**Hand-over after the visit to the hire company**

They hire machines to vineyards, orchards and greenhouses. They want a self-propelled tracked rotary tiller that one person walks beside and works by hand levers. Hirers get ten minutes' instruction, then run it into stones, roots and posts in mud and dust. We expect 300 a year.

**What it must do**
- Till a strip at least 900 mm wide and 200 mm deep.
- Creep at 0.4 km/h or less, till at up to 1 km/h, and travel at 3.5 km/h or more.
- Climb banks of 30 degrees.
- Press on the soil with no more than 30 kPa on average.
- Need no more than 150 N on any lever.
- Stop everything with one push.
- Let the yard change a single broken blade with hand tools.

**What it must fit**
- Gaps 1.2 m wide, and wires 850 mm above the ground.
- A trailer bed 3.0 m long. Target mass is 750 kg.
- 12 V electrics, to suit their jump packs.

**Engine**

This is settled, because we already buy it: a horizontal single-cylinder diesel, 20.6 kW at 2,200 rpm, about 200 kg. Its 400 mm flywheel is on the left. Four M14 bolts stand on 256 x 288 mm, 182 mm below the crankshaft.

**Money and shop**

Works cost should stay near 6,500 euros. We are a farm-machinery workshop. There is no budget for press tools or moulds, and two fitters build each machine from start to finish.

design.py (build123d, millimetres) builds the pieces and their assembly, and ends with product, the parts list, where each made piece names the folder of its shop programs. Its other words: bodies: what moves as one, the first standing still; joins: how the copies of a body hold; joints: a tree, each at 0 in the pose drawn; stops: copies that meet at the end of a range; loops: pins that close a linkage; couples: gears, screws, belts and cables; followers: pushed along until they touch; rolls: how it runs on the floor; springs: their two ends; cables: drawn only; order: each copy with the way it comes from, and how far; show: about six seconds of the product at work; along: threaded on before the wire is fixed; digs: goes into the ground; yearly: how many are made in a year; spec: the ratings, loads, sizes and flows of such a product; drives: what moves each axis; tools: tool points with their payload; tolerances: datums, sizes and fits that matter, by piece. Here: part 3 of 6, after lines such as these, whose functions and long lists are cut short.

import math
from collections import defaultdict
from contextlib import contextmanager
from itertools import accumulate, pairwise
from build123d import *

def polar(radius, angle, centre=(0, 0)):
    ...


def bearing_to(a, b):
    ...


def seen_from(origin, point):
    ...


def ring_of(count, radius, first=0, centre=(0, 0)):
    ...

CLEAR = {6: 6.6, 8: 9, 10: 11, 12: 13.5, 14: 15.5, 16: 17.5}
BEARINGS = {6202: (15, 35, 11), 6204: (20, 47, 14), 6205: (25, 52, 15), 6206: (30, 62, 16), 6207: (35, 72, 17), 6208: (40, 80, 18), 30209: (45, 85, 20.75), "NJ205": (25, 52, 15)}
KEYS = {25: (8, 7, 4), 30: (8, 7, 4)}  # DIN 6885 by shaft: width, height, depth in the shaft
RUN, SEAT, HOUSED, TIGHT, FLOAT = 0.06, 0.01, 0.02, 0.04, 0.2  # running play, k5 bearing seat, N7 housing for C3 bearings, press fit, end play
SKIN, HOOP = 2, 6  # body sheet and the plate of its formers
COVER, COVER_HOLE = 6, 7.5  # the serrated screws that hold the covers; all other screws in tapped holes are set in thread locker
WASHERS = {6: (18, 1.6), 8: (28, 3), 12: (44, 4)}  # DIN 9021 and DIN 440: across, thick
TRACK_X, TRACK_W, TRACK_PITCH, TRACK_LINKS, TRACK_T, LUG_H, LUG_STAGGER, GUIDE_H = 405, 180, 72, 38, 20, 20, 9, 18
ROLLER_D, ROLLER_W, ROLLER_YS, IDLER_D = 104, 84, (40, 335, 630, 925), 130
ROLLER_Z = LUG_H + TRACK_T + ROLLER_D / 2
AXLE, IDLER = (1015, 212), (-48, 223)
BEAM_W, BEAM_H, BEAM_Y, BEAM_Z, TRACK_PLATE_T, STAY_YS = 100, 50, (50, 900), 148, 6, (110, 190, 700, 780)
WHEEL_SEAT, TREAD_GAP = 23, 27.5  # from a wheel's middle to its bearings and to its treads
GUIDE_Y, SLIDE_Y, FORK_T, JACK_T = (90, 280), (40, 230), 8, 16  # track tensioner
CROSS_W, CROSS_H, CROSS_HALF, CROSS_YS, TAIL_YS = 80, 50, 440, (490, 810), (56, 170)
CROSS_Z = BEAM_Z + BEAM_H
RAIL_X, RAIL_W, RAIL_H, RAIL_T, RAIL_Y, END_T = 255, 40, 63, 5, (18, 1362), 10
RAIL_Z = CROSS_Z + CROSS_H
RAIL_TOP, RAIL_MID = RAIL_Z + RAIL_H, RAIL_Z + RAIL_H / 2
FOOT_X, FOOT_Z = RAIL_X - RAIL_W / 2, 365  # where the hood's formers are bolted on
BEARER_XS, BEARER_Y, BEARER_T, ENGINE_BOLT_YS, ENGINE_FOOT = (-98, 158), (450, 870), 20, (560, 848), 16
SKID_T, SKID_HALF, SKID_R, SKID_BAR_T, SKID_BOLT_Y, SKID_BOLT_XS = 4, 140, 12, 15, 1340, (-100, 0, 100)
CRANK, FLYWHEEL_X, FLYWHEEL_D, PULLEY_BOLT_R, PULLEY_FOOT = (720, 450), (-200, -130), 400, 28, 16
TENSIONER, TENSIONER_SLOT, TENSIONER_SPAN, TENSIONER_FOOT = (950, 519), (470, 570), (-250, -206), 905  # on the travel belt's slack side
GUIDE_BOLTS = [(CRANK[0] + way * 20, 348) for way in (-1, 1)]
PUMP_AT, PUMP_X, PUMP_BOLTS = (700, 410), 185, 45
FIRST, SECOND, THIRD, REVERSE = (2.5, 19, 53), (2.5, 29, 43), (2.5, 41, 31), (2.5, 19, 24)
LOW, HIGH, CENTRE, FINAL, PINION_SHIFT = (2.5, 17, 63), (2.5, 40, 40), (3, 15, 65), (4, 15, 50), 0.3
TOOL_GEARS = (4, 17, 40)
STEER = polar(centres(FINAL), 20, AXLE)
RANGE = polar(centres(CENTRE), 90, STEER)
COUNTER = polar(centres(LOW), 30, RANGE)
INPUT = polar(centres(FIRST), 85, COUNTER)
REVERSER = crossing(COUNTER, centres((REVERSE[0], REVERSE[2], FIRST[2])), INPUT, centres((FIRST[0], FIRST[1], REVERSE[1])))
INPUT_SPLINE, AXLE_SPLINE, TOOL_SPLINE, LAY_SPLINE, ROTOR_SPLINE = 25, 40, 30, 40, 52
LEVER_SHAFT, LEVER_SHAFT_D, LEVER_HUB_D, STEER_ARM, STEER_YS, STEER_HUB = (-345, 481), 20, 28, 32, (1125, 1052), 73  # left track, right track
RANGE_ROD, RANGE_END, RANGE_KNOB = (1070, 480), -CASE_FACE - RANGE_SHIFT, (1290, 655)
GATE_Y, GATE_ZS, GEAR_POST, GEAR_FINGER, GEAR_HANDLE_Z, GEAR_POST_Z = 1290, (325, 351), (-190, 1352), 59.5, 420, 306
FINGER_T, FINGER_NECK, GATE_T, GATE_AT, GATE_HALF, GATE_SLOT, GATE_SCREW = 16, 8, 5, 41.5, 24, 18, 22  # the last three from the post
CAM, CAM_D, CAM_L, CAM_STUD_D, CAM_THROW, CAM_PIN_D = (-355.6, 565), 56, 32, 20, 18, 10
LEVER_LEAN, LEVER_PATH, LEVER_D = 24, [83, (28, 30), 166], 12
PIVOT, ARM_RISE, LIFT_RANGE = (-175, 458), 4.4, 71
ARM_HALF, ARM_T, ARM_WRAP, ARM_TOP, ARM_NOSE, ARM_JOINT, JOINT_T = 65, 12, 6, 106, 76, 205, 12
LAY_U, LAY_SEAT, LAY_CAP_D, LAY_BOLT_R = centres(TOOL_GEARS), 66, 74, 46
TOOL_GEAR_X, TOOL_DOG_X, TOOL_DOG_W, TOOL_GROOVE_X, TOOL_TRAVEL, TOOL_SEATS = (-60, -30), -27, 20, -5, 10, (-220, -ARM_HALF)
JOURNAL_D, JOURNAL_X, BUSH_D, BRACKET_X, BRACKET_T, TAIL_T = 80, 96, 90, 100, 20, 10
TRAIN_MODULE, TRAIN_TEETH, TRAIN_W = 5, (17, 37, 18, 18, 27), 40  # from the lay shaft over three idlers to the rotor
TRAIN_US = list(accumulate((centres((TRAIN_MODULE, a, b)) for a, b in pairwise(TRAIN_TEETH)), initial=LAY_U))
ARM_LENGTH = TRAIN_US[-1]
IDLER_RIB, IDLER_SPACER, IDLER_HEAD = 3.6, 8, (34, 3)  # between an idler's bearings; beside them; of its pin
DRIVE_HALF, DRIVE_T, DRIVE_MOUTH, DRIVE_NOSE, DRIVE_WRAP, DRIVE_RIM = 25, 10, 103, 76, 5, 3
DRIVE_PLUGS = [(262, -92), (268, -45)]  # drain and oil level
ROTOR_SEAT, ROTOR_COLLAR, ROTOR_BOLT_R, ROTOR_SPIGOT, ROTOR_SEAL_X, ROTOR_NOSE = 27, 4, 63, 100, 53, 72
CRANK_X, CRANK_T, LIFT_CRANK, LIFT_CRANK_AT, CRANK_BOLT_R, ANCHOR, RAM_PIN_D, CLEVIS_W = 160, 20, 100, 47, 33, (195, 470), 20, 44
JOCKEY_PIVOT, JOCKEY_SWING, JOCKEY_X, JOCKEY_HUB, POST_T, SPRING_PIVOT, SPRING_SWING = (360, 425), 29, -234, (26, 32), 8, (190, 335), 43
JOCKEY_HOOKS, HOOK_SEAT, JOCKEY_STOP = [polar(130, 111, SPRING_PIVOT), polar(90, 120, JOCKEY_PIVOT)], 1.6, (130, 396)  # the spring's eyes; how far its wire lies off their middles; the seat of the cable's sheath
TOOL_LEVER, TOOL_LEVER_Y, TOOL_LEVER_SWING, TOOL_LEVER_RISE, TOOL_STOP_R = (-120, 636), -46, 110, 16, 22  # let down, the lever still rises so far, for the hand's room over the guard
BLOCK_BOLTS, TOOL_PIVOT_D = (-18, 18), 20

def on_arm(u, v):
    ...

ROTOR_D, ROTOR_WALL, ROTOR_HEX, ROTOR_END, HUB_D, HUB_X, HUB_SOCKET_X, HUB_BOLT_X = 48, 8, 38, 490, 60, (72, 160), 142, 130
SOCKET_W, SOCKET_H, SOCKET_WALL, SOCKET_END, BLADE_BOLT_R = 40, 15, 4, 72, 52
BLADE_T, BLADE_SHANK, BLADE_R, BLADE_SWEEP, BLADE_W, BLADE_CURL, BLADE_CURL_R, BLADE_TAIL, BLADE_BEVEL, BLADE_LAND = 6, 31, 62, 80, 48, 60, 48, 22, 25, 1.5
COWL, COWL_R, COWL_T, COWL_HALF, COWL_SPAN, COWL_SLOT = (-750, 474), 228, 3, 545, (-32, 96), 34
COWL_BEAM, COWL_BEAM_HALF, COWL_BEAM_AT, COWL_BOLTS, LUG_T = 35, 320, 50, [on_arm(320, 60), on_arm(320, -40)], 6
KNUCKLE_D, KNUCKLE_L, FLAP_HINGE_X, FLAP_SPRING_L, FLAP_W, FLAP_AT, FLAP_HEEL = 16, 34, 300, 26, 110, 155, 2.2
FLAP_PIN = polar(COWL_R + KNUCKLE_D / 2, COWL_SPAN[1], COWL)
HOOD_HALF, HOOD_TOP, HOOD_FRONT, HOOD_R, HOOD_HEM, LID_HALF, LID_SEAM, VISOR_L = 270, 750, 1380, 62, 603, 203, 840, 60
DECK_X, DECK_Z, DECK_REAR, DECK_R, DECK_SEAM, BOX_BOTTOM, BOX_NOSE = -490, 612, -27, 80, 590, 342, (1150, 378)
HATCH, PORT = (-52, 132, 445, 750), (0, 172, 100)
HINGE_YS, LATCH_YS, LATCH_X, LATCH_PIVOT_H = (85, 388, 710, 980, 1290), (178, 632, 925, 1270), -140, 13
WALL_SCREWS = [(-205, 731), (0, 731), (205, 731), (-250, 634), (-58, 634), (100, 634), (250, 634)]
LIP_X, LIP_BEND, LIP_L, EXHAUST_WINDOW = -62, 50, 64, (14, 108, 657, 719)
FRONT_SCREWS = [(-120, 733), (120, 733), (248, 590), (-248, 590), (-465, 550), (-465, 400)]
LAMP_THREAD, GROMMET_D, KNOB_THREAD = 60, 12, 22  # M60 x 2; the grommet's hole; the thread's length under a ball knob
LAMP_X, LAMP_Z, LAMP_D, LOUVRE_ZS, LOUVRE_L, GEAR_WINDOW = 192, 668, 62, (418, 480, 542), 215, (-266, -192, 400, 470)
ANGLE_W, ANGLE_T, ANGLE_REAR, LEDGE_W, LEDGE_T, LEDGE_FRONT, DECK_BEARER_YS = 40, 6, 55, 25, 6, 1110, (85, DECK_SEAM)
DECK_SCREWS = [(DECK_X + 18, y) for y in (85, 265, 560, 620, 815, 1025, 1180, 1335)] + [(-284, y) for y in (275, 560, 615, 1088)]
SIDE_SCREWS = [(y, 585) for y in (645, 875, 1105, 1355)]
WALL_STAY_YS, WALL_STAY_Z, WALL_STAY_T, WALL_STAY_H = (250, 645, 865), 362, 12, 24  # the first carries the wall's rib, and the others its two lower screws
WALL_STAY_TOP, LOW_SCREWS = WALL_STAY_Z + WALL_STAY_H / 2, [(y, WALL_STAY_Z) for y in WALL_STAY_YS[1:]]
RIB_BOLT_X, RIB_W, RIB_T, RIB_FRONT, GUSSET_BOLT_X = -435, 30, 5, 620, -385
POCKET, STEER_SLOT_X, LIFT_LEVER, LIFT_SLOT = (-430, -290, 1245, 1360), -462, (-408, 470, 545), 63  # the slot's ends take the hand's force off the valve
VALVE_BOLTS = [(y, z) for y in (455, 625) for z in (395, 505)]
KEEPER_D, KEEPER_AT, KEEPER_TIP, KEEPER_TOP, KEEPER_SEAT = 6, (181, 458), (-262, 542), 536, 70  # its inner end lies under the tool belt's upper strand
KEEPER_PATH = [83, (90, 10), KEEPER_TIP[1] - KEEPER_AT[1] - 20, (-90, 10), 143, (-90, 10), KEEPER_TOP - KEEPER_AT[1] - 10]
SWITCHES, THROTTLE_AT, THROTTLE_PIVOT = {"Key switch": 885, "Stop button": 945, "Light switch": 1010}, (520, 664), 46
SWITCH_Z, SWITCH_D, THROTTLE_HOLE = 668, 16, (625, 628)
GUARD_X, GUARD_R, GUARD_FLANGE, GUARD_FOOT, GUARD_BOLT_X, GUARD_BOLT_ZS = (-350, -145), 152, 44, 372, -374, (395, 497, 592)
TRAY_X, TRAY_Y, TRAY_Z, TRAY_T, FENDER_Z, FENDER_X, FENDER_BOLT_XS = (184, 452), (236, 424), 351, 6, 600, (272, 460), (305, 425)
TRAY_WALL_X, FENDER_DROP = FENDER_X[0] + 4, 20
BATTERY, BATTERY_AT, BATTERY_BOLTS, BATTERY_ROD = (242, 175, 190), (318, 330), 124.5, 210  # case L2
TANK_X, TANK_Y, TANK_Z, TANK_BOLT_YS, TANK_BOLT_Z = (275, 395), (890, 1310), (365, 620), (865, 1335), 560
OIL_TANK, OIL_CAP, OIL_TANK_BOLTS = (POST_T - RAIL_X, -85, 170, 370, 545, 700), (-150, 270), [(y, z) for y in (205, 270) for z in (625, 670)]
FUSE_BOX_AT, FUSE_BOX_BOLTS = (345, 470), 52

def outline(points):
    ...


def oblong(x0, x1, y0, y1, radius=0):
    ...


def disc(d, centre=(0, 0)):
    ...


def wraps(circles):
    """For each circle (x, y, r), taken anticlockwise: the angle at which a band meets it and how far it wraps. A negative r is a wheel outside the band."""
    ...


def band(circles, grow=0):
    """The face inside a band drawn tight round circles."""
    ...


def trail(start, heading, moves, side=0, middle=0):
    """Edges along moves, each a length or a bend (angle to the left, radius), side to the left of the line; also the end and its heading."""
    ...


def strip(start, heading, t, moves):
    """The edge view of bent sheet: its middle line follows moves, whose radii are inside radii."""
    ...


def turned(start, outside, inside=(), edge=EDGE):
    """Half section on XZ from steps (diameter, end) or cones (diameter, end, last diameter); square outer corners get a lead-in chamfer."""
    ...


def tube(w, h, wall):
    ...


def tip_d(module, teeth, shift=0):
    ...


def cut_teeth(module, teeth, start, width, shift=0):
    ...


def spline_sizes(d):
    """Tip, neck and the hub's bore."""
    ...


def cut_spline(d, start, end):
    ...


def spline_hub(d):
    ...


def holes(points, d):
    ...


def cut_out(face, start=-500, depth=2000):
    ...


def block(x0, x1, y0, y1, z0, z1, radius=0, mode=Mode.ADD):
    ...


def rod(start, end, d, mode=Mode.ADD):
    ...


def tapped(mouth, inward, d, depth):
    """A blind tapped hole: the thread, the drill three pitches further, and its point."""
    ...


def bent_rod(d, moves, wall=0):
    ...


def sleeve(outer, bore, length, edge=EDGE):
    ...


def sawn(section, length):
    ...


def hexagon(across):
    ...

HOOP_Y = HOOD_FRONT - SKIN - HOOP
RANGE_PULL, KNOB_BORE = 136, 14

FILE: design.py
LAY_SPLINE_SPAN, LAY_FLOAT = (2 - ARM_HALF, TRAIN_W / 2), 1.5  # the bearings slide in their caps against wave washers, which takes up the welded case's width


def make_lay_shaft():
    end, (start, stop) = LAY_SEAT + BEARINGS[6206][2] - 1, LAY_SPLINE_SPAN
    with BuildPart() as part:
        revolve(turned(-end, [(30 + SEAT, -LAY_SEAT), (35, start), (spline_sizes(LAY_SPLINE)[0], stop), (35, LAY_SEAT), (30 + SEAT, end)]), Axis.Z)
        cut_spline(LAY_SPLINE, start, stop)
    return part.part


def make_tool_wheel():
    start, end = LAY_SPLINE_SPAN[0], TOOL_GEAR_X[1] + 6
    with BuildPart() as part:
        revolve(turned(start, [(56, TOOL_GEAR_X[0]), (tip_d(TOOL_GEARS[0], TOOL_GEARS[2]), TOOL_GEAR_X[1]), (56, end)], [(spline_sizes(LAY_SPLINE)[2], end)]), Axis.Z)
        cut_teeth(TOOL_GEARS[0], TOOL_GEARS[2], TOOL_GEAR_X[0], TOOL_GEAR_X[1] - TOOL_GEAR_X[0])
        spline_hub(LAY_SPLINE)
        holes(ring_of(4, 52, 45), 22)
    return part.part


def make_lay_collar():
    return sawn(disc(40).cut(disc(35.2)), LAY_SEAT - ARM_HALF + 2)


def make_lay_spacer():
    return sleeve(40, 35.2, LAY_SEAT - LAY_SPLINE_SPAN[1])


def make_lay_cap():
    face, (_, seat, width) = ARM_HALF + ARM_T, BEARINGS[6206]
    with BuildPart() as part:
        revolve(turned(ARM_HALF, [(LAY_CAP_D - RUN, face), (110, face + 10), (LAY_CAP_D, face + 16)], [(seat, LAY_SEAT + width + LAY_FLOAT), (52, LAY_SEAT + width + 3), (0, face + 16)]), Axis.Z)
        holes(ring_of(4, LAY_BOLT_R, 45), CLEAR[8])
    return part.part


def make_wave_washer():
    return sawn(disc(61).cut(disc(53)), LAY_FLOAT)


def splined_gear(teeth, spline, hub, start, end):
    steps = [(hub, -TRAIN_W / 2), (tip_d(TRAIN_MODULE, teeth), TRAIN_W / 2), (hub, end)]
    with BuildPart() as part:
        revolve(turned(start, steps[:2 + (end > TRAIN_W / 2)], [(spline_sizes(spline)[2], end)]), Axis.Z)
        cut_teeth(TRAIN_MODULE, teeth, -TRAIN_W / 2, TRAIN_W)
        spline_hub(spline)
    return part.part


def make_lay_pinion():
    return splined_gear(TRAIN_TEETH[0], LAY_SPLINE, 56, TOOL_GEAR_X[1] + 6, TRAIN_W / 2)


def make_rotor_wheel():
    return splined_gear(TRAIN_TEETH[-1], ROTOR_SPLINE, 72, ROTOR_COLLAR - ROTOR_SEAT, ROTOR_SEAT - ROTOR_COLLAR)


def idler_gear(teeth):
    """A roller bearing is pressed in from each side, up to the rib."""
    seat = BEARINGS["NJ205"][1] - HOUSED
    revolve(turned(-TRAIN_W / 2, [(tip_d(TRAIN_MODULE, teeth), TRAIN_W / 2)], [(seat, -IDLER_RIB / 2), (44, IDLER_RIB / 2), (seat, TRAIN_W / 2)]), Axis.Z)
    cut_teeth(TRAIN_MODULE, teeth, -TRAIN_W / 2, TRAIN_W)


def make_large_idler():
    with BuildPart() as part:
        idler_gear(TRAIN_TEETH[1])
        holes(ring_of(8, 57), 25)
    return part.part


def make_small_idler():
    with BuildPart() as part:
        idler_gear(TRAIN_TEETH[2])
    return part.part


def make_idler_spacer():
    return sleeve(33, 25.2, IDLER_SPACER)


DRIVE_FACE = DRIVE_HALF + DRIVE_T


def make_idler_pin():
    with BuildPart() as part:
        revolve(turned(-DRIVE_FACE - IDLER_HEAD[1], [(IDLER_HEAD[0], -DRIVE_FACE), (25 + SEAT, DRIVE_FACE)]), Axis.Z)
        tapped((0, 0, DRIVE_FACE), (0, 0, -1), 8, 16)
    return part.part


def make_rotor_collar():
    return sawn(disc(57).cut(disc(47.2)), ROTOR_COLLAR)


DRIVE_U = ARM_JOINT + 2 * JOINT_T
DRIVE_ROOM = [(DRIVE_U, -DRIVE_MOUTH, 0), (ARM_LENGTH, 0, DRIVE_NOSE), (DRIVE_U, DRIVE_MOUTH, 0)]


def make_drive_case_side():
    out = DRIVE_WRAP + DRIVE_RIM
    ribs = outline([(DRIVE_U, -140), (DRIVE_U + 12, -140), (DRIVE_U + 70, -DRIVE_MOUTH), (DRIVE_U + 70, DRIVE_MOUTH), (DRIVE_U + 12, 146), (DRIVE_U, 146)])
    with BuildPart() as part:
        extrude([band([(DRIVE_U, -DRIVE_MOUTH - out, 0), (ARM_LENGTH, 0, DRIVE_NOSE + out), (DRIVE_U, DRIVE_MOUTH + out, 0)]), ribs], DRIVE_T)
        holes([(ARM_LENGTH, 0)], ROTOR_SPIGOT)
        holes([(u, 0) for u in TRAIN_US[1:-1]], 25)
        holes(ring_of(6, ROTOR_BOLT_R, 30, (ARM_LENGTH, 0)), 8)
        holes([polar(math.dist(PIVOT, p), 180 - ARM_RISE - bearing_to(PIVOT, p)) for p in COWL_BOLTS], 10)
        holes(DRIVE_PLUGS, 12)
    return part.part


def make_drive_case_wrap():
    meets, sweep_by = wraps(DRIVE_ROOM)[1]
    run = math.dist(DRIVE_ROOM[0][:2], polar(DRIVE_NOSE, meets, DRIVE_ROOM[1]))
    return sawn(strip(polar(DRIVE_WRAP / 2, meets, DRIVE_ROOM[0]), meets + 90, DRIVE_WRAP, [run, (sweep_by, DRIVE_NOSE), run]), 2 * DRIVE_HALF)


def make_rotor_housing():
    """Its nose holds two seals with grease between them, and reaches into the cup on the rotor's hub."""
    (_, seat, width), end = BEARINGS[30209], HUB_X[0] - 2
    outside = [(ROTOR_SPIGOT - RUN, DRIVE_FACE), (148, DRIVE_FACE + 10), (98, ROTOR_SEAL_X + 1), (ROTOR_NOSE, end)]
    with BuildPart() as part:
        revolve(turned(DRIVE_HALF + 1, outside, [(seat - HOUSED, ROTOR_SEAT + width), (59, ROTOR_SEAL_X), (62, end)]), Axis.Z)
        holes(ring_of(6, ROTOR_BOLT_R, 30), CLEAR[8])
    return part.part


ROTOR_SPLINE_HALF, HEX_END = ROTOR_SEAT - ROTOR_COLLAR, HUB_SOCKET_X - 1


def make_rotor_shaft():
    steps = [(44, -HUB_X[0]), (45 + SEAT, -ROTOR_SEAT), (47, -ROTOR_SPLINE_HALF), (spline_sizes(ROTOR_SPLINE)[0], ROTOR_SPLINE_HALF), (47, ROTOR_SEAT), (45 + SEAT, HUB_X[0]), (44, HEX_END)]
    with BuildPart() as part:
        revolve(turned(-HEX_END, steps), Axis.Z)
        cut_spline(ROTOR_SPLINE, -ROTOR_SPLINE_HALF, ROTOR_SPLINE_HALF)
        for way in (-1, 1):
            cut_out(disc(50).cut(hexagon(ROTOR_HEX - 0.2)), min(way * HUB_X[0], way * HEX_END), HEX_END - HUB_X[0])
            rod((0, -25, way * HUB_BOLT_X), (0, 25, way * HUB_BOLT_X), 10.5, Mode.SUBTRACT)
    return part.part


def make_rotor_hub():
    length = HUB_X[1] - HUB_X[0]
    with BuildPart() as part:
        revolve(turned(0, [(HUB_D, length)], [(ROTOR_HEX, HUB_SOCKET_X - HUB_X[0]), (ROTOR_D + 0.2, length)]), Axis.Z)
        cut_out(hexagon(ROTOR_HEX))
        rod((0, -HUB_D, HUB_BOLT_X - HUB_X[0]), (0, HUB_D, HUB_BOLT_X - HUB_X[0]), 10.5, Mode.SUBTRACT)
    return part.part


def make_wrap_cup():
    """Turns round the housing's nose: a labyrinth that keeps soil and weeds from the seals."""
    with BuildPart() as part:
        revolve(turned(ROTOR_SEAL_X + 3 - HUB_X[0], [(84, 4)], [(ROTOR_NOSE + 2, 0), (HUB_D + 0.2, 4)]), Axis.Z)
    return part.part


def make_rotor_tube():
    return sawn(disc(ROTOR_D).cut(disc(ROTOR_D - 2 * ROTOR_WALL)), ROTOR_END - HUB_SOCKET_X)


SOCKET_FEET = {ROTOR_D: 15, HUB_D: 24}


def socket_on(d):
    """The blade bears on its narrow walls; the bolt and its lock nut only pin it."""
    with BuildPart() as part:
        extrude(Plane.YZ.offset(SOCKET_FEET[d]) * oblong(-SOCKET_W / 2, SOCKET_W / 2, -SOCKET_H / 2, SOCKET_H / 2, SOCKET_WALL), SOCKET_END - SOCKET_FEET[d])
        extrude(Plane.YZ * oblong(SOCKET_WALL - SOCKET_W / 2, SOCKET_W / 2 - SOCKET_WALL, SOCKET_WALL - SOCKET_H / 2, SOCKET_H / 2 - SOCKET_WALL), SOCKET_END, mode=Mode.SUBTRACT)
        Hole(d / 2)
        holes([(BLADE_BOLT_R, 0)], 10.5)
    return part.part


def make_blade_socket():
    return socket_on(ROTOR_D)


def make_hub_socket():
    return socket_on(HUB_D)


BLADE_CENTRE, BLADE_EDGE = (SOCKET_END, BLADE_R - BLADE_SHANK / 2), (-80, BLADE_SWEEP - 90)


def make_left_blade(bevel=True):
    """Flat sickle, bevelled on its leading edge, with the tip rolled toward +Z."""
    root, half, heel = HUB_D / 2 + 2, BLADE_SHANK / 2, BLADE_SWEEP - 90
    outer, inner = polar(BLADE_R, heel, BLADE_CENTRE), polar(BLADE_R - BLADE_W, heel, BLADE_CENTRE)
    tip = Plane((*outer, 0), x_dir=(*polar(1, BLADE_SWEEP), 0), z_dir=(*polar(1, heel), 0))
    _, end, _ = trail((0, 0), 0, [(BLADE_CURL, BLADE_CURL_R)], 0, BLADE_T / 2)
    with BuildPart() as part:
        with BuildSketch():
            with BuildLine():
                Polyline((SOCKET_END, half), (root, half), (root, -half), (SOCKET_END, -half))
                RadiusArc((SOCKET_END, -half), outer, -BLADE_R)
                Line(outer, inner)
                RadiusArc(inner, (SOCKET_END, half), 34)
            make_face()
        extrude(amount=BLADE_T / 2, both=True)
        holes([(BLADE_BOLT_R, 0)], 10.5)
        extrude(tip * strip((0, 0), 0, BLADE_T, [(BLADE_CURL, BLADE_CURL_R)]), -BLADE_W)
        tail = tip.location * Pos(*end) * Rot(0, 0, BLADE_CURL) * Plane.XZ.location
        extrude(tail * outline([(0, 0), (0, -BLADE_W), (BLADE_TAIL + 8, -BLADE_W), (BLADE_TAIL + 8, 3 - BLADE_W), (BLADE_TAIL - 12, 0)]), BLADE_T / 2, both=True)
        if bevel:
            land, slope = BLADE_T / 2 - BLADE_LAND, math.tan(math.radians(BLADE_BEVEL))
            wedge = outline([(BLADE_R + 1, land + slope), (BLADE_R - 14, land - 14 * slope), (BLADE_R + 1, land - 14 * slope)])
            revolve(Pos(*BLADE_CENTRE) * Rot(0, 0, BLADE_EDGE[0]) * (Plane.XZ * wedge), Axis((*BLADE_CENTRE, 0), (0, 0, 1)), BLADE_EDGE[1] - BLADE_EDGE[0], mode=Mode.SUBTRACT)
    return part.part


def make_right_blade(bevel=True):
    with BuildPart() as part:
        add(make_left_blade(bevel))
        mirror(about=Plane.XY, mode=Mode.REPLACE)
    return part.part


COWL_END = COWL_SPAN[1] + math.degrees(FLAP_HEEL / COWL_R)


def make_tiller_hood():
    half = COWL_HALF - COWL_T
    with BuildPart() as part:
        extrude(strip(polar(COWL_R - COWL_T / 2, COWL_SPAN[0]), COWL_SPAN[0] + 90, COWL_T, [(COWL_END - COWL_SPAN[0], COWL_R - COWL_T)]), half, both=True)
        cut_out(outline([(0, 0), polar(2 * COWL_R, COWL_SPAN[0] - 5), polar(2 * COWL_R, COWL_SLOT)]), -DRIVE_FACE - 1, 2 * (DRIVE_FACE + 1))
    return part.part


def make_tiller_end_plate():
    ends = [polar(COWL_R, a) for a in (COWL_SPAN[0], COWL_SPAN[1])]
    with BuildPart() as part:
        with BuildSketch():
            with BuildLine():
                RadiusArc(*ends, -COWL_R)
                Line(*ends[::-1])
            make_face()
        extrude(amount=COWL_T)
    return part.part


def make_tiller_beam():
    return sawn(tube(COWL_BEAM, COWL_BEAM, 2.5), 2 * COWL_BEAM_HALF)


def make_tiller_lug():
    upper, lower = (seen_from(COWL, p) for p in COWL_BOLTS)
    foot = Rot(0, 0, COWL_BEAM_AT) * oblong(0, COWL_R + 2 * COWL_BEAM, -COWL_BEAM / 2, 60)
    with BuildPart() as part:
        extrude(band([(200, lower[1] - 20, 0), (*lower, 20), (*upper, 20), (*polar(COWL_R + COWL_BEAM - 4, COWL_BEAM_AT), 0), (100, 150, 0)]), LUG_T)
        Hole(COWL_R)
        cut_out(foot)
        holes([upper, lower], CLEAR[10])
    return part.part


def make_flap():
    return sawn(oblong(-FLAP_HEEL, FLAP_W, -COWL_HALF + COWL_T + 1, COWL_HALF - COWL_T - 1, 2), COWL_T)


def make_flap_knuckle():
    return sawn(disc(KNUCKLE_D).cut(disc(8.4)), KNUCKLE_L)


FLAP_SPRING_TIPS = [(*seen_from(FLAP_PIN, polar(COWL_R + 1.1, COWL_SPAN[1] - 11, COWL)), -10), (*polar(KNUCKLE_D / 2 - 1.1, FLAP_AT + 90, polar(45, FLAP_AT)), 10)]


def make_flap_spring():
    with BuildPart() as part:
        extrude(disc(15).cut(disc(10)), FLAP_SPRING_L / 2 - 1, dir=(0, 0, 1), both=True)
        for tip, angle in zip(FLAP_SPRING_TIPS, (COWL_SPAN[1] - 20, FLAP_AT - 72)):
            rod((*polar(6.2, angle), tip[2]), tip, 2.2)
    return part.part


# Bodywork

def hood_section(bottom, inset=0):
    r = HOOD_R - inset
    return band([(inset - HOOD_HALF, bottom, 0), (HOOD_HALF - inset, bottom, 0), (HOOD_HALF - HOOD_R, HOOD_TOP - HOOD_R, r), (HOOD_R - HOOD_HALF, HOOD_TOP - HOOD_R, r)])


HOOD_LENGTH = HOOD_FRONT - 2 * SKIN


def shoulder(way):
    moves = [HOOD_TOP - HOOD_R - HOOD_HEM, (way * 90, HOOD_R - SKIN), HOOD_HALF - HOOD_R - LID_HALF - 2]
    extrude(Plane.XZ * strip((-way * SKIN / 2, 0), 90, SKIN, moves), HOOD_LENGTH, dir=(0, 1, 0))


def make_left_shoulder():
    wanted = [(y, SWITCH_Z, SWITCH_D + 0.3) for y in SWITCHES.values()] + [(*THROTTLE_AT, CLEAR[8]), (*THROTTLE_HOLE, GROMMET_D), (*RANGE_KNOB, KNOB_BORE + 1)]
    with BuildPart() as part:
        shoulder(-1)
        extrude([Plane.YZ * disc(d, (y - SKIN, z - HOOD_HEM)) for y, z, d in wanted], SKIN, mode=Mode.SUBTRACT)
        block(0, SKIN, INPUT[0] - 45, INPUT[0] + 45, 0, DECK_UNDER - HOOD_HEM, mode=Mode.SUBTRACT)  # clears the clutch's springs
    return part.part


def make_right_shoulder():
    with BuildPart() as part:
        shoulder(1)
    return part.part

def make_rear_hoop():
    leg = RAIL_X - RAIL_W
    with BuildPart() as part:
        extrude([hood_section(HOOD_HEM + 5, SKIN), oblong(-RAIL_X, -leg, FOOT_Z - 20, HOOD_HEM + 10), oblong(leg, HOOD_HALF - SKIN, FOOT_Z - 20, HOOD_HEM + 10)], HOOP)
        cut_out(oblong(-leg, leg, FOOT_Z, DECK_Z + 8, 10))
        cut_out(oblong(-232, 232, 650, 719, 25))
        holes(WALL_SCREWS, COVER)
        holes([(TOOL_LEVER[0] + x, TOOL_LEVER[1]) for x in BLOCK_BOLTS], CLEAR[8])
        holes([(way * FOOT_X, FOOT_Z) for way in (-1, 1)], CLEAR[10])
    return part.part


def front_outline(inset):
    wing = outline([(DECK_X + inset, BOX_NOSE[1] + inset), (-HOOD_HALF, BOX_BOTTOM + 3 + inset), (0, BOX_BOTTOM + 3 + inset), (0, DECK_Z - inset), (DECK_X + inset, DECK_Z - inset)])
    return [hood_section(BOX_BOTTOM + 3 + inset, inset), wing]


def make_front_hoop():
    leg = RAIL_X - RAIL_W
    with BuildPart() as part:
        extrude(front_outline(SKIN), HOOP)
        cut_out(oblong(-leg, leg, 0, 716, 20))
        cut_out(oblong(-HOOD_HALF - 1, SKIN - HOOD_HALF, HOOD_HEM - 1, DECK_Z))
        cut_out(oblong(GEAR_WINDOW[0] - 4, 0, GEAR_WINDOW[2] - 4, GEAR_WINDOW[3] + 4, 6))
        holes([(way * LAMP_X, LAMP_Z) for way in (-1, 1)], LAMP_D + 8)
        holes(FRONT_SCREWS, COVER)
        holes([CAM], CAM_STUD_D + 0.1)
        holes([(way * FOOT_X, FOOT_Z) for way in (-1, 1)], CLEAR[10])
        holes([LEVER_SHAFT], LEVER_SHAFT_D + 0.2)
    return part.part


def make_front_panel():
    with BuildPart() as part:
        extrude(front_outline(0), SKIN)
        for z in LOUVRE_ZS:
            cut_out(oblong(-LOUVRE_L / 2, LOUVRE_L / 2, z - 8, z + 8, 5))
        cut_out(oblong(*GEAR_WINDOW, 4))
        holes([(way * LAMP_X, LAMP_Z) for way in (-1, 1)], LAMP_D)
        holes(FRONT_SCREWS, COVER_HOLE)
        holes([(way * FOOT_X, FOOT_Z) for way in (-1, 1)], CLEAR[10])
    return part.part


def make_visor():
    """Carries the hood's outline on over the head lamps."""
    leg = HOOD_TOP - HOOD_R - DECK_Z
    corner = (-90, HOOD_R - SKIN)
    with BuildPart() as part:
        extrude(strip((SKIN / 2 - HOOD_HALF, 0), 90, SKIN, [leg, corner, 2 * (HOOD_HALF - HOOD_R), corner, leg]), VISOR_L, dir=(0, 0, 1))
        extrude(Plane.YZ * outline([(0, 10), (leg - 6, VISOR_L), (0, VISOR_L)]), HOOD_HALF, both=True, mode=Mode.SUBTRACT)
    return part.part


def make_rear_wall():
    with BuildPart() as part:
        extrude(hood_section(DECK_Z), SKIN)
        extrude(Plane((LIP_X, DECK_Z, 0), x_dir=(0, -1, 0), z_dir=(-1, 0, 0)) * strip((0, SKIN / 2), 0, SKIN, [1, (LIP_BEND, SKIN), LIP_L]), LIP_X - HOOD_HALF)
        cut_out(oblong(*EXHAUST_WINDOW, 22))
        holes(WALL_SCREWS, COVER_HOLE)
        holes([(TOOL_LEVER[0] + x, TOOL_LEVER[1]) for x in BLOCK_BOLTS], CLEAR[8])
    return part.part


def make_lid_strip():
    return sawn(oblong(HOOD_R - HOOD_HALF, HOOD_HALF - HOOD_R, -25, 25, 2), 3)


def make_front_lid():
    return sawn(oblong(-LID_HALF, LID_HALF, 1, HOOD_FRONT - SKIN - 1 - LID_SEAM, 2), SKIN)


def make_rear_lid():
    with BuildPart() as part:
        block(-LID_HALF, LID_HALF, SKIN + 1, LID_SEAM - 1, 0, SKIN, 2)
        cut_out(oblong(*HATCH, 16))
        holes([PORT[:2]], PORT[2])
    return part.part


def make_hinge_pin():
    with BuildPart() as part:
        revolve(turned(-38, [(6, -34, 12), (12, -FLOAT), (7, 26)]), Axis.Z)
    return part.part


def make_hinge_socket():
    with BuildPart() as part:
        revolve(turned(0, [(12, 34), (12, 38, 6)], [(7.1, 28), (0, 38)]), Axis.Z)
    return part.part


def make_latch_base():
    with BuildPart() as part:
        block(-45, 16, -13, 13, 0, 2, 3)
        extrude(Plane.XZ * band([(-30, 2, 0), (12, 2, 0), (0, LATCH_PIVOT_H, 5)]), 6, both=True)
        rod((0, -12, LATCH_PIVOT_H), (0, 12, LATCH_PIVOT_H), 4)
    return part.part


LATCH_WIRE, LATCH_EYE = 2.5, (-22, 13)


def make_latch_lever():
    with BuildPart() as part:
        for y in (-6.3, 8.3):
            extrude(Plane.XZ.offset(-y) * band([(0, LATCH_PIVOT_H, 6), (-50, 13, 4)]), 2)
        block(-54, -10, -8.3, 8.3, 16, 18.5)
        for x, z, d in ((0, LATCH_PIVOT_H, 4.1), (*LATCH_EYE, LATCH_WIRE)):
            rod((x, -13, z), (x, 13, z), d, Mode.SUBTRACT)
    return part.part


def make_latch_loop():
    """Springs over the keeper's lip."""
    bar, r = (-80.7, 5.5), 2
    leg = math.dist(LATCH_EYE, bar) - 2 * r
    way = polar(1, bearing_to(LATCH_EYE, bar))
    with BuildPart() as part:
        add(Plane((LATCH_EYE[0], 6.3, LATCH_EYE[1]), x_dir=(0, 1, 0), z_dir=(-way[1], 0, way[0])).location * bent_rod(LATCH_WIRE, [2.2, (-90, r), leg, (-90, r), 17, (-90, r), leg, (-90, r), 2.2]))
    return part.part


def make_latch_keeper():
    with BuildPart() as part:
        extrude(Plane.XZ * outline([(-94, -8), (-66, -8), (-66, 2), (-76, 9), (-80.3, 10), (-79.4, 7), (-79.4, 1.5), (-94, -3)]), 6, both=True)
        rod((HOOD_R - HOOD_HALF - LATCH_X, -7, -HOOD_R), (HOOD_R - HOOD_HALF - LATCH_X, 7, -HOOD_R), 2 * HOOD_R, Mode.SUBTRACT)
        block(HOOD_R - HOOD_HALF - LATCH_X, 0, -7, 7, -10, 0, mode=Mode.SUBTRACT)
    return part.part


DECK_UNDER, WALL_IN = DECK_Z - SKIN, DECK_X + SKIN


def make_deck_angle():
    with BuildPart() as part:
        block(0, ANGLE_W, 0, ANGLE_W, 0, HOOP_Y - ANGLE_REAR)
        cut_out(oblong(ANGLE_T, ANGLE_W, ANGLE_T, ANGLE_W))
        for x, y in DECK_SCREWS:
            if x < WALL_IN + ANGLE_W:
                rod((x - WALL_IN, 0, y - ANGLE_REAR), (x - WALL_IN, ANGLE_T, y - ANGLE_REAR), COVER, Mode.SUBTRACT)
        for y, z in SIDE_SCREWS:
            rod((0, DECK_UNDER - z, y - ANGLE_REAR), (ANGLE_T, DECK_UNDER - z, y - ANGLE_REAR), COVER, Mode.SUBTRACT)
    return part.part


def make_deck_ledge():
    with BuildPart() as part:
        block(-LEDGE_W, 0, SKIN, LEDGE_FRONT, 0, LEDGE_T)
        holes([(x + HOOD_HALF, y) for x, y in DECK_SCREWS if x > -HOOD_HALF - LEDGE_W], COVER)
    return part.part


def make_deck_bearer():
    with BuildPart() as part:
        block(0, -HOOD_HALF - LEDGE_W - WALL_IN - ANGLE_W, -15, 15, 0, LEDGE_T)
        holes([(GUSSET_BOLT_X - WALL_IN - ANGLE_W, 0)], 6)
    return part.part


def make_lever_bracket():
    x, z = LEVER_SHAFT
    corners = [(WALL_IN + ANGLE_T, DECK_UNDER - ANGLE_W), (x - 20, z - 22), (x + 20, z - 22), (-HOOD_HALF - 5, DECK_UNDER - 40), (-HOOD_HALF - 5, DECK_UNDER - LEDGE_T), (WALL_IN + ANGLE_T, DECK_UNDER - ANGLE_T)]
    with BuildPart() as part:
        extrude(outline([seen_from(LEVER_SHAFT, p) for p in corners]), HOOP)
        Hole(CLEAR[10] / 2)
    return part.part


def make_side_wall():
    front = HOOD_FRONT - SKIN
    with BuildPart() as part:
        extrude(strip((SKIN / 2, front), -90, SKIN, [front - DECK_REAR - DECK_R, (90, DECK_R - SKIN), GUARD_X[0] - DECK_X - DECK_R]), DECK_UNDER - BOX_BOTTOM)
        side = Plane.YZ.location * Pos(0, -BOX_BOTTOM)
        openings = [outline([(BOX_NOSE[0], BOX_BOTTOM), (front, BOX_BOTTOM), (front, BOX_NOSE[1])]), band([(*KEEPER_AT, 3.1), (KEEPER_AT[0], KEEPER_TOP, 3.1)])]
        extrude([side * face for face in openings + [disc(COVER_HOLE, p) for p in SIDE_SCREWS + LOW_SCREWS] + [disc(CLEAR[10], p) for p in VALVE_BOLTS]], SKIN, mode=Mode.SUBTRACT)
        for z in GUARD_BOLT_ZS:
            rod((GUARD_BOLT_X - DECK_X, DECK_REAR, z - BOX_BOTTOM), (GUARD_BOLT_X - DECK_X, DECK_REAR + SKIN, z - BOX_BOTTOM), CLEAR[8], Mode.SUBTRACT)
    return part.part


WALL_CORNER = (DECK_X + DECK_R, DECK_REAR + DECK_R)


def make_wall_rib():
    """Stiffens the wall's foot, under the lift valve and round to the guard."""
    x, y = WALL_IN + RIB_W / 2, WALL_STAY_YS[0]
    with BuildPart() as part:
        extrude([strip((x, RIB_FRONT), -90, RIB_W, [RIB_FRONT - WALL_CORNER[1], (90, DECK_R - SKIN - RIB_W), GUARD_X[0] - WALL_CORNER[0]]), band([(x, y + 40, 0), (x, y - 40, 0), (RIB_BOLT_X, y, 11)])], RIB_T)
        holes([(RIB_BOLT_X, y)], CLEAR[6])
    return part.part


def make_wall_gusset():
    """Ties the top of the wall's round corner to the deck's frame."""
    (x, y), r, bolt = WALL_CORNER, DECK_R - SKIN, (GUSSET_BOLT_X, DECK_BEARER_YS[0])
    with BuildPart() as part:
        with BuildSketch():
            with BuildLine():
                RadiusArc((x - r, y), (x, y - r), -r)
                Polyline((x, y - r), (x + 20, y - r), (x + 20, y - 20), (bolt[0] + 14, bolt[1] + 14), (bolt[0] - 14, bolt[1] + 14), (x - r + 14, y), (x - r, y))
            make_face()
        extrude(amount=RIB_T)
        holes([bolt], COVER_HOLE)
    return part.part


def make_belt_keeper():
    return bent_rod(KEEPER_D, KEEPER_PATH)


def make_keeper_gusset():
    """Stands on the wall's rib, and carries the belt keeper along its top."""
    height = KEEPER_AT[1] - KEEPER_D / 2 - WALL_STAY_TOP - RIB_T
    with BuildPart() as part:
        extrude(outline([(0, 0), (RIB_W, 0), (KEEPER_SEAT, height - 10), (KEEPER_SEAT, height), (0, height)]), RIB_T)
    return part.part


def make_front_deck():
    _, top, heading = trail(polar(LEVER_HUB_D / 2, 90 - LEVER_LEAN, LEVER_SHAFT), 90 - LEVER_LEAN, LEVER_PATH)
    rest = top[0] + (DECK_UNDER - top[1]) / math.tan(math.radians(heading)) - 0.9
    with BuildPart() as part:
        block(DECK_X, -HOOD_HALF, DECK_SEAM + 0.5, HOOD_FRONT - SKIN, 0, SKIN)
        cut_out(oblong(*POCKET, 14))
        for y in STEER_YS:
            cut_out(band([(STEER_SLOT_X, y, 7), (rest, y, 7)]))
        holes([p for p in DECK_SCREWS if p[1] > DECK_SEAM], COVER_HOLE)
    return part.part


def make_rear_deck():
    x, y, _ = LIFT_LEVER
    with BuildPart() as part:
        extrude(band([(DECK_X + DECK_R, DECK_REAR + DECK_R, DECK_R), (-HOOD_HALF, DECK_REAR, 0), (-HOOD_HALF, DECK_SEAM - 0.5, 0), (DECK_X, DECK_SEAM - 0.5, 0)]), SKIN)
        cut_out(oblong(x - LIFT_SLOT / 2, x + LIFT_SLOT / 2, y - 7, y + 7, 6))
        holes([p for p in DECK_SCREWS if p[1] < DECK_SEAM], COVER_HOLE)
    return part.part


GUARD_FRONT = DECK_REAR - PIVOT[0]


def make_guard_cheek():
    edge, foot = GUARD_FRONT - 2 * SKIN, GUARD_FOOT - PIVOT[1]
    with BuildPart() as part:
        extrude(band([(0, 0, GUARD_R), (edge - 6, foot, 0), (edge, foot, 0), (edge, GUARD_R, 0)]), SKIN)
        extrude(Plane.XZ.offset(-GUARD_R) * strip((edge, SKIN / 2), 0, SKIN, [(-90, SKIN), GUARD_FLANGE - SKIN]), GUARD_R - foot)
        for z in GUARD_BOLT_ZS:
            rod((GUARD_FRONT - SKIN, z - PIVOT[1], GUARD_BOLT_X - GUARD_X[0]), (GUARD_FRONT, z - PIVOT[1], GUARD_BOLT_X - GUARD_X[0]), CLEAR[8], Mode.SUBTRACT)
    return part.part


def make_guard_wrap():
    run = GUARD_FRONT - 2 * SKIN
    return sawn(strip((run, GUARD_R - SKIN / 2), 180, SKIN, [run, (180, GUARD_R - SKIN)]), GUARD_X[1] - GUARD_X[0] - SKIN)


def make_fender():
    half, drop, edge = (TRAY_Y[1] - TRAY_Y[0]) / 2, 36, FENDER_X[1] - 2 * SKIN
    with BuildPart() as part:
        extrude(Plane.YZ.offset(FENDER_X[0]) * strip((-half - SKIN / 2, -drop), 90, SKIN, [drop - 2 * SKIN, (-90, SKIN), 2 * (half - SKIN), (-90, SKIN), drop - 2 * SKIN]), edge - 2 - FENDER_X[0])
        extrude(Plane.XZ * strip((edge - 2, -SKIN / 2), 0, SKIN, [2, (-90, SKIN), 130]), half - 4, both=True)
        extrude(Plane.YZ.offset(edge) * outline([(70 - half, -140), (half, -140), (half, -drop), (110 - half, -drop)]), 10, mode=Mode.SUBTRACT)
        for x in FENDER_BOLT_XS:
            rod((x, -half - SKIN, -FENDER_DROP), (x, half + SKIN, -FENDER_DROP), COVER_HOLE, Mode.SUBTRACT)
    return part.part


# Bought units

TANK_NECK = [((TANK_X[0] + TANK_X[1]) / 2, TANK_Y[0] + 50, TANK_Z[1] - 15), ((TANK_X[0] + TANK_X[1]) / 2, TANK_Y[0] - 40, TANK_Z[1] + 68)]


def make_fuel_tank():
    with BuildPart() as part:
        block(*TANK_X, *TANK_Y, *TANK_Z)
        fillet(part.edges(), 22)
        for z in range(TANK_Z[0] + 50, TANK_Z[1] - 40, 28):
            extrude(Plane.YZ.offset(TANK_X[1]) * oblong(TANK_Y[0] + 130, TANK_Y[1] - 50, z - 6, z + 6, 5), 3)
        rod(*TANK_NECK, 36)
        for y in (1070, 1260):
            rod((TANK_NECK[0][0], y, TANK_Z[1]), (TANK_NECK[0][0], y, TANK_Z[1] + 50), 16)
        for z in (TANK_BOLT_Z, TANK_BOLT_Z - 150):
            block(RAIL_X, RAIL_X + 4, TANK_BOLT_YS[0] - 15, TANK_BOLT_YS[1] + 15, z - 15, z + 15)
            block(RAIL_X, TANK_X[0], TANK_Y[0] + 30, TANK_Y[1] - 30, z - 15, z + 15)
            for y in TANK_BOLT_YS:
                rod((RAIL_X, y, z), (RAIL_X + 4, y, z), CLEAR[10], Mode.SUBTRACT)
        with BuildPart(mode=Mode.SUBTRACT) as hollow:
            block(TANK_X[0] + 1.5, TANK_X[1] - 1.5, TANK_Y[0] + 1.5, TANK_Y[1] - 1.5, TANK_Z[0] + 1.5, TANK_Z[1] - 1.5)
            fillet(hollow.edges(), 20.5)
        rod(*TANK_NECK, 32, Mode.SUBTRACT)
    return part.part


def make_fuel_cap():
    with BuildPart() as part:
        revolve(turned(-12, [(56, 8)], [(36, 0), (0, 8)], 3), Axis.Z)
    return part.part


def make_oil_tank():
    x0, x1, y0, y1, z0, z1 = OIL_TANK
    with BuildPart() as part:
        block(*OIL_TANK, 12)
        rod((*OIL_CAP, z1), (*OIL_CAP, z1 + 12), 36)
        rod((*OIL_CAP, z1 + 12), (*OIL_CAP, z1 + 26), 52)
        block(x0 + 26, x1 - 2, y0 + 2, y1 - 2, z0 + 2, z1 - 2, 10, Mode.SUBTRACT)
        rod((*OIL_CAP, z1 - 10), (*OIL_CAP, z1 + 26), 6, Mode.SUBTRACT)
        for y, z in OIL_TANK_BOLTS:
            tapped((x0, y, z), (1, 0, 0), 8, 15)
    return part.part


def make_pump():
    with BuildPart() as part:
        extrude(band([(-PUMP_BOLTS, 0, 11), (0, 0, 34)]).fuse(band([(0, 0, 34), (PUMP_BOLTS, 0, 11)])), 12, dir=(0, 0, 1))
        block(-33, 33, -42, 42, 12, 80, 14)
        rod((0, 0, -7), (0, 0, 0), 50)
        rod((0, -54, 45), (0, 54, 45), 24)
        holes([(way * PUMP_BOLTS, 0) for way in (-1, 1)], CLEAR[8])
    return part.part


def make_lift_valve():
    x, y, z = LIFT_LEVER
    with BuildPart() as part:
        extrude(Plane.YZ.offset(WALL_IN) * oblong(440, 640, 380, 520, 12), 12)
        block(WALL_IN + 12, x + 16, 480, 600, 400, 500, 8)
        block(x - 16, x + 16, y - 20, y + 20, 420, z + 10, 4)
        block(x - 20, x + 20, y - 8.2, y + 8.2, z - 20, z + 20, mode=Mode.SUBTRACT)
        rod((x, y - 20, z), (x, y + 20, z), 8)
        for port in (510, 540, 570):
            rod((-440, port, 500), (-440, port, 520), 20)
        for y, z in VALVE_BOLTS:
            rod((WALL_IN, y, z), (WALL_IN + 12, y, z), 10, Mode.SUBTRACT)
    return part.part


LIFT_HANDLE = 200


def make_lift_handle():
    with BuildPart() as part:
        rod((0, -8, 0), (0, 8, 0), 24)
        rod((0, 0, 6), (0, 0, LIFT_HANDLE), LEVER_D)
        rod((0, -8, 0), (0, 8, 0), 8.1, Mode.SUBTRACT)
    return part.part


def make_throttle_base():
    with BuildPart() as part:
        extrude(band([(0, 0, 12), (0, THROTTLE_PIVOT, 22)]), 4)
        rod((0, THROTTLE_PIVOT, 4), (0, THROTTLE_PIVOT, 18), 40)
        rod((0, THROTTLE_PIVOT, 18), (0, THROTTLE_PIVOT, 28), 10)
        rod((0, THROTTLE_PIVOT, 26.2), (0, THROTTLE_PIVOT, 31), 20)
        rod((-16, THROTTLE_PIVOT - 6, 12), (-58, THROTTLE_PIVOT - 50, 18), 17)
        rod((12, THROTTLE_PIVOT + 8, 10), (62, THROTTLE_PIVOT + 44, 6), 12)
        Hole(CLEAR[8] / 2)
    return part.part


def make_throttle_lever():
    with BuildPart() as part:
        extrude([disc(34), band([(0, 0, 8), (-72, 22, 5)])], 8)
        rod((-72, 22, 4), (-72, 22, 22), 11)
        Hole(10.1 / 2)
    return part.part


def panel_switch(head):
    """Mounts in a hole of 16 with an M16 x 1.5 nut behind the panel."""
    revolve(turned(-40, [(14, -14), (SWITCH_D, 0), *head]), Axis.Z)


def make_key_switch():
    with BuildPart() as part:
        panel_switch([(32, 6), (22, 12)])
        block(-1.2, 1.2, -11, 11, 12, 38)
    return part.part


def make_stop_button():
    with BuildPart() as part:
        panel_switch([(44, 4), (20, 16), (36, 22), (36, 27, 24)])
    return part.part


def make_light_switch():
    with BuildPart() as part:
        panel_switch([(22, 4), (7, 24), (22, 34)])
    return part.part


def make_head_lamp():
    with BuildPart() as part:
        revolve(turned(-32, [(30, -16, LAMP_THREAD - 4), (LAMP_THREAD, 0.5 - SKIN), (LAMP_D - 0.4, 0), (84, 8), (72, 14, 52), (52, 17, 16)], edge=1), Axis.Z)
    return part.part


def make_lamp_nut():
    return sawn(disc(LAMP_D + 7).cut(disc(LAMP_THREAD)), 10)


def make_grommet():
    with BuildPart() as part:
        revolve(turned(-1.5, [(GROMMET_D + 3, 0), (GROMMET_D, SKIN), (GROMMET_D + 1.6, SKIN + 3, GROMMET_D - 1)], [(5.5, SKIN + 3)]), Axis.Z)
    return part.part


def make_battery():
    length, w, h = BATTERY
    with BuildPart() as part:
        block(-length / 2, length / 2, -w / 2, w / 2, 0, h, 8)
        chamfer(part.edges().group_by(Axis.Z)[0], 4)
        for way in (-1, 1):
            block(*sorted((way * (length / 2 - 50), way * length / 2)), w / 2 - 45, w / 2, h - 22, h, mode=Mode.SUBTRACT)
            rod((way * (length / 2 - 25), w / 2 - 22, h - 22), (way * (length / 2 - 25), w / 2 - 22, h - 3), 18)
    return part.part


def make_fuse_box():
    with BuildPart() as part:
        block(-62, 62, -14, 14, 0, 4, 5)
        block(-40, 40, -22, 22, 0, 36, 5)
        holes([(way * FUSE_BOX_BOLTS, 0) for way in (-1, 1)], CLEAR[6])
    return part.part


# Where each copy stands, what it moves with, and the order of assembly

PLACES, BODIES, JOINS, ORDER = defaultdict(list), defaultdict(list, frame=[]), [], []
BENCHES = [ORDER]
UP, DOWN, FRONT, REAR, LEFT, RIGHT = (0, 0, 1), (0, 0, -1), (0, 1, 0), (0, -1, 0), (-1, 0, 0), (1, 0, 0)
SIDES = {"left": -1, "right": 1}
ARM_SPIN = 180 - ARM_RISE
ARM_U, ARM_V = (0, *polar(1, ARM_SPIN)), (0, *polar(1, ARM_SPIN - 90))


def across(way):
    return (way, 0, 0)


def frame_at(origin, x, z):
    return Plane(origin, x_dir=x, z_dir=z).location


def on_x(x, y, z, spin=0, way=1):
    """The piece's axis lies along x, and its X is turned by spin from the forward direction."""
    return frame_at((x, y, z), (0, *polar(1, spin)), across(way))


def on_y(x, y, z, way=-1, spin=0):
    """The piece's axis points rearward, or forward if way is 1; its X is turned by spin from the right toward the top."""
    return frame_at((x, y, z), (polar(1, spin)[0], 0, polar(1, spin)[1]), (0, way, 0))


def along_arm(x, u=0, v=0):
    return on_x(x, *on_arm(u, v), ARM_SPIN, -1)


def atop_arm(x, u, v):
    return frame_at((x, *on_arm(u, v)), ARM_U, ARM_V)


def axis_of(place, direction=UP):
    return tuple(Vector(direction).transform(Plane(place).reverse_transform, is_direction=True))


def fit(name, place, body="frame"):
    PLACES[name].append(place)
    BODIES[body].append(f"{name}-{len(PLACES[name])}")
    return BODIES[body][-1]


def step(what, way=UP, travel=100, **words):
    BENCHES[-1].append({"put": what, **(words or {"from": list(way), "travel": travel})})


def put(name, places, way=UP, travel=100, body="frame", weld=(), press=(), **words):
    """One step that brings one copy, or several, from the side way."""
    what = [fit(name, place, body) for place in (places if isinstance(places, list) else [places])]
    JOINS.extend([copy, other, kind] for copy in what for kind, others in (("weld", weld), ("press", press)) for other in others)
    step(what, way, travel, **words)
    return what if isinstance(places, list) else what[0]


@contextmanager
def built_aside(name, way=UP, travel=100, **words):
    BENCHES.append([])
    yield
    ORDER.append({"group": name, "steps": BENCHES.pop()})
    step(["@" + name], way, travel, **words)


def bolts(d, length, places, body="frame"):
    return put(f"Bolt M{d}x{length}", places, axis_of(places[0]), length + 2, body)


def one_by_one(name, places, travel, escapes):
    """Each comes along its axis and, before that, along its own way from outside."""
    for place, escape in zip(places, escapes):
        put(name, place, path=[list(Vector(axis_of(place)) * travel), list(escape)])


def nuts(d, places, body="frame"):
    return put(f"Locknut M{d}", places, axis_of(places[0]), 20, body)


def cover_screws(places):
    put("Cover screw", places, axis_of(places[0]), 12)


def set_screw(name, d, face, out, body="frame"):
    """Stands out of a tapped face, and is jammed there by its nut."""
    with built_aside(f"{name} {len(PLACES[name]) + 1}", axis_of(face), 20 + d):
        screw = put(name, face * Pos(0, 0, out), body=body)
        put(f"Nut M{d}", face, axis_of(face, DOWN), 90, body)
    return screw


def bolts_on_x(d, length, x, way, points, body="frame"):
    return bolts(d, length, [on_x(x, *p, way=way) for p in points], body)


def end_bolt(d, length, place, body="frame"):
    washer = put(f"Washer M{d}", place, axis_of(place), 20, body)
    bolts(d, length, [place * Pos(0, 0, WASHERS[d][1])], body)
    return washer


def bearing(number, place, inner, outer="frame", travel=60, pressed_into=None):
    rings = [fit(f"Bearing {number} inner ring", place, inner), fit(f"Bearing {number} outer ring", place, outer)]
    step(rings, axis_of(place), travel)
    if pressed_into:
        JOINS.append([rings[1], pressed_into, "press"])


def key(shaft, d, middle, length, body):
    put(f"Key {KEYS[d][0]}x{KEYS[d][1]}x{length}", shaft * frame_at((d / 2 - KEYS[d][2], 0, middle), UP, RIGHT), axis_of(shaft, RIGHT), 15, body)


def clip(x, centre, side, body):
    return put("Clip", on_x(x, *centre, side + 180), (0, *polar(1, side)), 30, body)


def meshing(driver, spin, teeth, follower, follower_teeth):
    """The spin at which a follower's gap takes the driver's tooth."""
    line = bearing_to(driver, follower)
    return line + 180 + (180 - (spin - line) * teeth) / follower_teeth


def timed(spin, teeth, other_spin, other_teeth):
    """Of the spins that suit one gear of a cluster, the one that best suits the other."""
    return min((spin + k * 360 / teeth for k in range(teeth)), key=lambda s: abs(math.remainder(s - other_spin, 360 / other_teeth)))


INPUT_SPIN = bearing_to(INPUT, COUNTER)
COUNTER_SPIN = INPUT_SPIN
REVERSE_SPIN = timed(meshing(INPUT, INPUT_SPIN, FIRST[1], REVERSER, REVERSE[1]), REVERSE[1], meshing(COUNTER, COUNTER_SPIN, FIRST[2], REVERSER, REVERSE[2]), REVERSE[2])
RANGE_SPIN = timed(meshing(COUNTER, COUNTER_SPIN, LOW[1], RANGE, LOW[2]), LOW[2], meshing(COUNTER, COUNTER_SPIN, HIGH[1], RANGE, HIGH[2]), HIGH[2])
STEER_SPIN = meshing(RANGE, RANGE_SPIN, CENTRE[1], STEER, CENTRE[2])
AXLE_SPIN = meshing(STEER, STEER_SPIN, FINAL[1], AXLE, FINAL[2])
LAY = on_arm(LAY_U, 0)
TRAIN, TRAIN_SPINS = [on_arm(u, 0) for u in TRAIN_US], [ARM_SPIN]
for (a, b), (driver, follower) in zip(pairwise(TRAIN), pairwise(TRAIN_TEETH)):
    TRAIN_SPINS.append(meshing(a, TRAIN_SPINS[-1], driver, b, follower))
LAY_SPIN, ROTOR_SPIN = TRAIN_SPINS[0], timed(TRAIN_SPINS[-1], TRAIN_TEETH[-1], 55, 2)  # the hubs' cross bolts lie between the blades
TOOL_SPIN = meshing(LAY, LAY_SPIN, TOOL_GEARS[2], PIVOT, TOOL_GEARS[1])
WHEELS = {}  # body: copy, axle, track


def weld_frame():
    level = CROSS_Z + CROSS_H / 2
    crosses = [put("Cross member", on_x(-CROSS_HALF, CROSS_YS[0], level))]
    rails = [put("Frame rail", frame_at((way * RAIL_X, RAIL_Y[0], RAIL_MID), (0, 0, -way), FRONT), weld=crosses) for way in (-1, 1)]
    crosses.append(put("Cross member", on_x(-CROSS_HALF, CROSS_YS[1], level), DOWN, weld=rails))
    tails = put("Tail member", [on_x(-RAIL_X, y, level) for y in TAIL_YS], DOWN, weld=rails)
    for way, rail in zip((-1, 1), rails):
        x = way * TRACK_X
        beam = put("Track beam", on_y(x, BEAM_Y[0], BEAM_Z + BEAM_H / 2, 1), DOWN, weld=crosses)
        put("Track plate", on_x(x - BEAM_W / 2 - TRACK_PLATE_T, 0, ROLLER_Z), DOWN, 150, weld=[beam])
        put("Track plate", on_x(x + BEAM_W / 2, 0, ROLLER_Z), DOWN, 150, weld=[beam])
        guide = put("Tension guide", on_y(x, GUIDE_Y[0], IDLER[1], 1), weld=[beam])
        put("Tension plate", on_y(x, GUIDE_Y[1], IDLER[1], 1), weld=[guide])
        put("Rail end", on_y(way * FOOT_X, RAIL_Y[0], FOOT_Z), REAR, weld=[rail])
        put("Rail end", on_y(way * FOOT_X, RAIL_Y[1] + END_T, FOOT_Z), FRONT, weld=[rail])
        put("Tail plate", on_x(way * (BRACKET_X + BRACKET_T + TAIL_T / 2) - TAIL_T / 2, *PIVOT), weld=tails)
    put("Engine bearer", [Pos(x, BEARER_Y[0], RAIL_Z) for x in BEARER_XS], weld=crosses)
    put("Ram anchor", on_x(CRANK_X, *ANCHOR), weld=tails)
    post = put("Jockey post", on_x(-RAIL_X, *JOCKEY_PIVOT), weld=rails[:1])
    put("Jockey stud", [on_x(-RAIL_X, *p) for p in (JOCKEY_PIVOT, SPRING_PIVOT)], RIGHT, 20, weld=[post])
    put("Jockey cable stop", on_y(JOCKEY_X + POST_T / 2, *JOCKEY_STOP), RIGHT, 20, weld=[post])
    put("Guide lug", on_x(-RAIL_X, CRANK[0], GUIDE_BOLTS[0][1]), weld=rails[:1])
    put("Wall stay", [on_y(-RAIL_X, y + WALL_STAY_T / 2, WALL_STAY_TOP) for y in WALL_STAY_YS], LEFT, 20, weld=rails[:1])
    put("Skid bar", Pos(0, CROSS_YS[1], CROSS_Z - SKID_BAR_T), DOWN, 20, weld=crosses[1:])
    put("Tensioner post", on_x(-RAIL_X - POST_T, *TENSIONER), LEFT, 20, weld=rails[:1])
    put("Gear lever lug", Pos(*GEAR_POST, GEAR_POST_Z - GATE_T - 8), RIGHT, weld=rails[:1])
    put("Tank post", [on_x(RAIL_X - END_T, y, TANK_BOLT_Z) for y in TANK_BOLT_YS], weld=rails[1:])
    riser = put("Tray riser", on_y(FOOT_X, TRAY_Y[0] + 15, (RAIL_TOP + TRAY_Z) / 2, 1), weld=rails[1:])
    tray = put("Battery tray", Pos(0, BATTERY_AT[1], TRAY_Z), weld=[riser])
    put("Battery wall", [on_y(0, y, FENDER_Z) for y in (TRAY_Y[0] + TRAY_T, TRAY_Y[1])], weld=[tray])


def fit_wheel(name, body, x, centre, track, way, wall):
    with built_aside(body, way, 160):
        put("Wheel axle", on_x(x, *centre))
        WHEELS[body] = put(name, on_x(x, *centre), RIGHT, 120, body), (x, *centre), track
        for side in (-1, 1):
            bearing(6205, on_x(x + side * WHEEL_SEAT, *centre, way=side), "frame", body)
            put("Dirt cap", on_x(x + side * (WHEEL_SEAT + BEARINGS[6205][2]), *centre, way=side), across(side), 30)
    for side in (-1, 1):
        bolts_on_x(16, 30, x + side * (BEAM_W / 2 + wall), side, [centre])


def fit_running_gear():
    for side, way in SIDES.items():
        x = way * TRACK_X
        for k, y in enumerate(ROLLER_YS):
            fit_wheel("Track roller", f"{side} roller {k + 1}", x, (y, ROLLER_Z), side, DOWN, TRACK_PLATE_T)
        put("Plate stay", [on_x(x, y, ROLLER_Z) for y in STAY_YS], DOWN)
        for face in (-1, 1):
            bolts_on_x(10, 20, x + face * (BEAM_W / 2 + TRACK_PLATE_T), face, [(y, ROLLER_Z) for y in STAY_YS])
        with built_aside(f"{side} tensioner", REAR, 200):
            fork = put("Idler fork", Pos(x, *IDLER))
            put("Tension slide", on_y(x, SLIDE_Y[0], IDLER[1], 1), FRONT, weld=[fork])
            fit_wheel("Track idler", f"{side} idler", x, IDLER, side, REAR, FORK_T)
        with built_aside(f"{side} jack", FRONT, 70):
            put("Bolt M16x110", on_y(x, SLIDE_Y[1] + 110, IDLER[1], 1))
            put("Nut M16", on_y(x, GUIDE_Y[1] + JACK_T, IDLER[1], 1), REAR, 90)
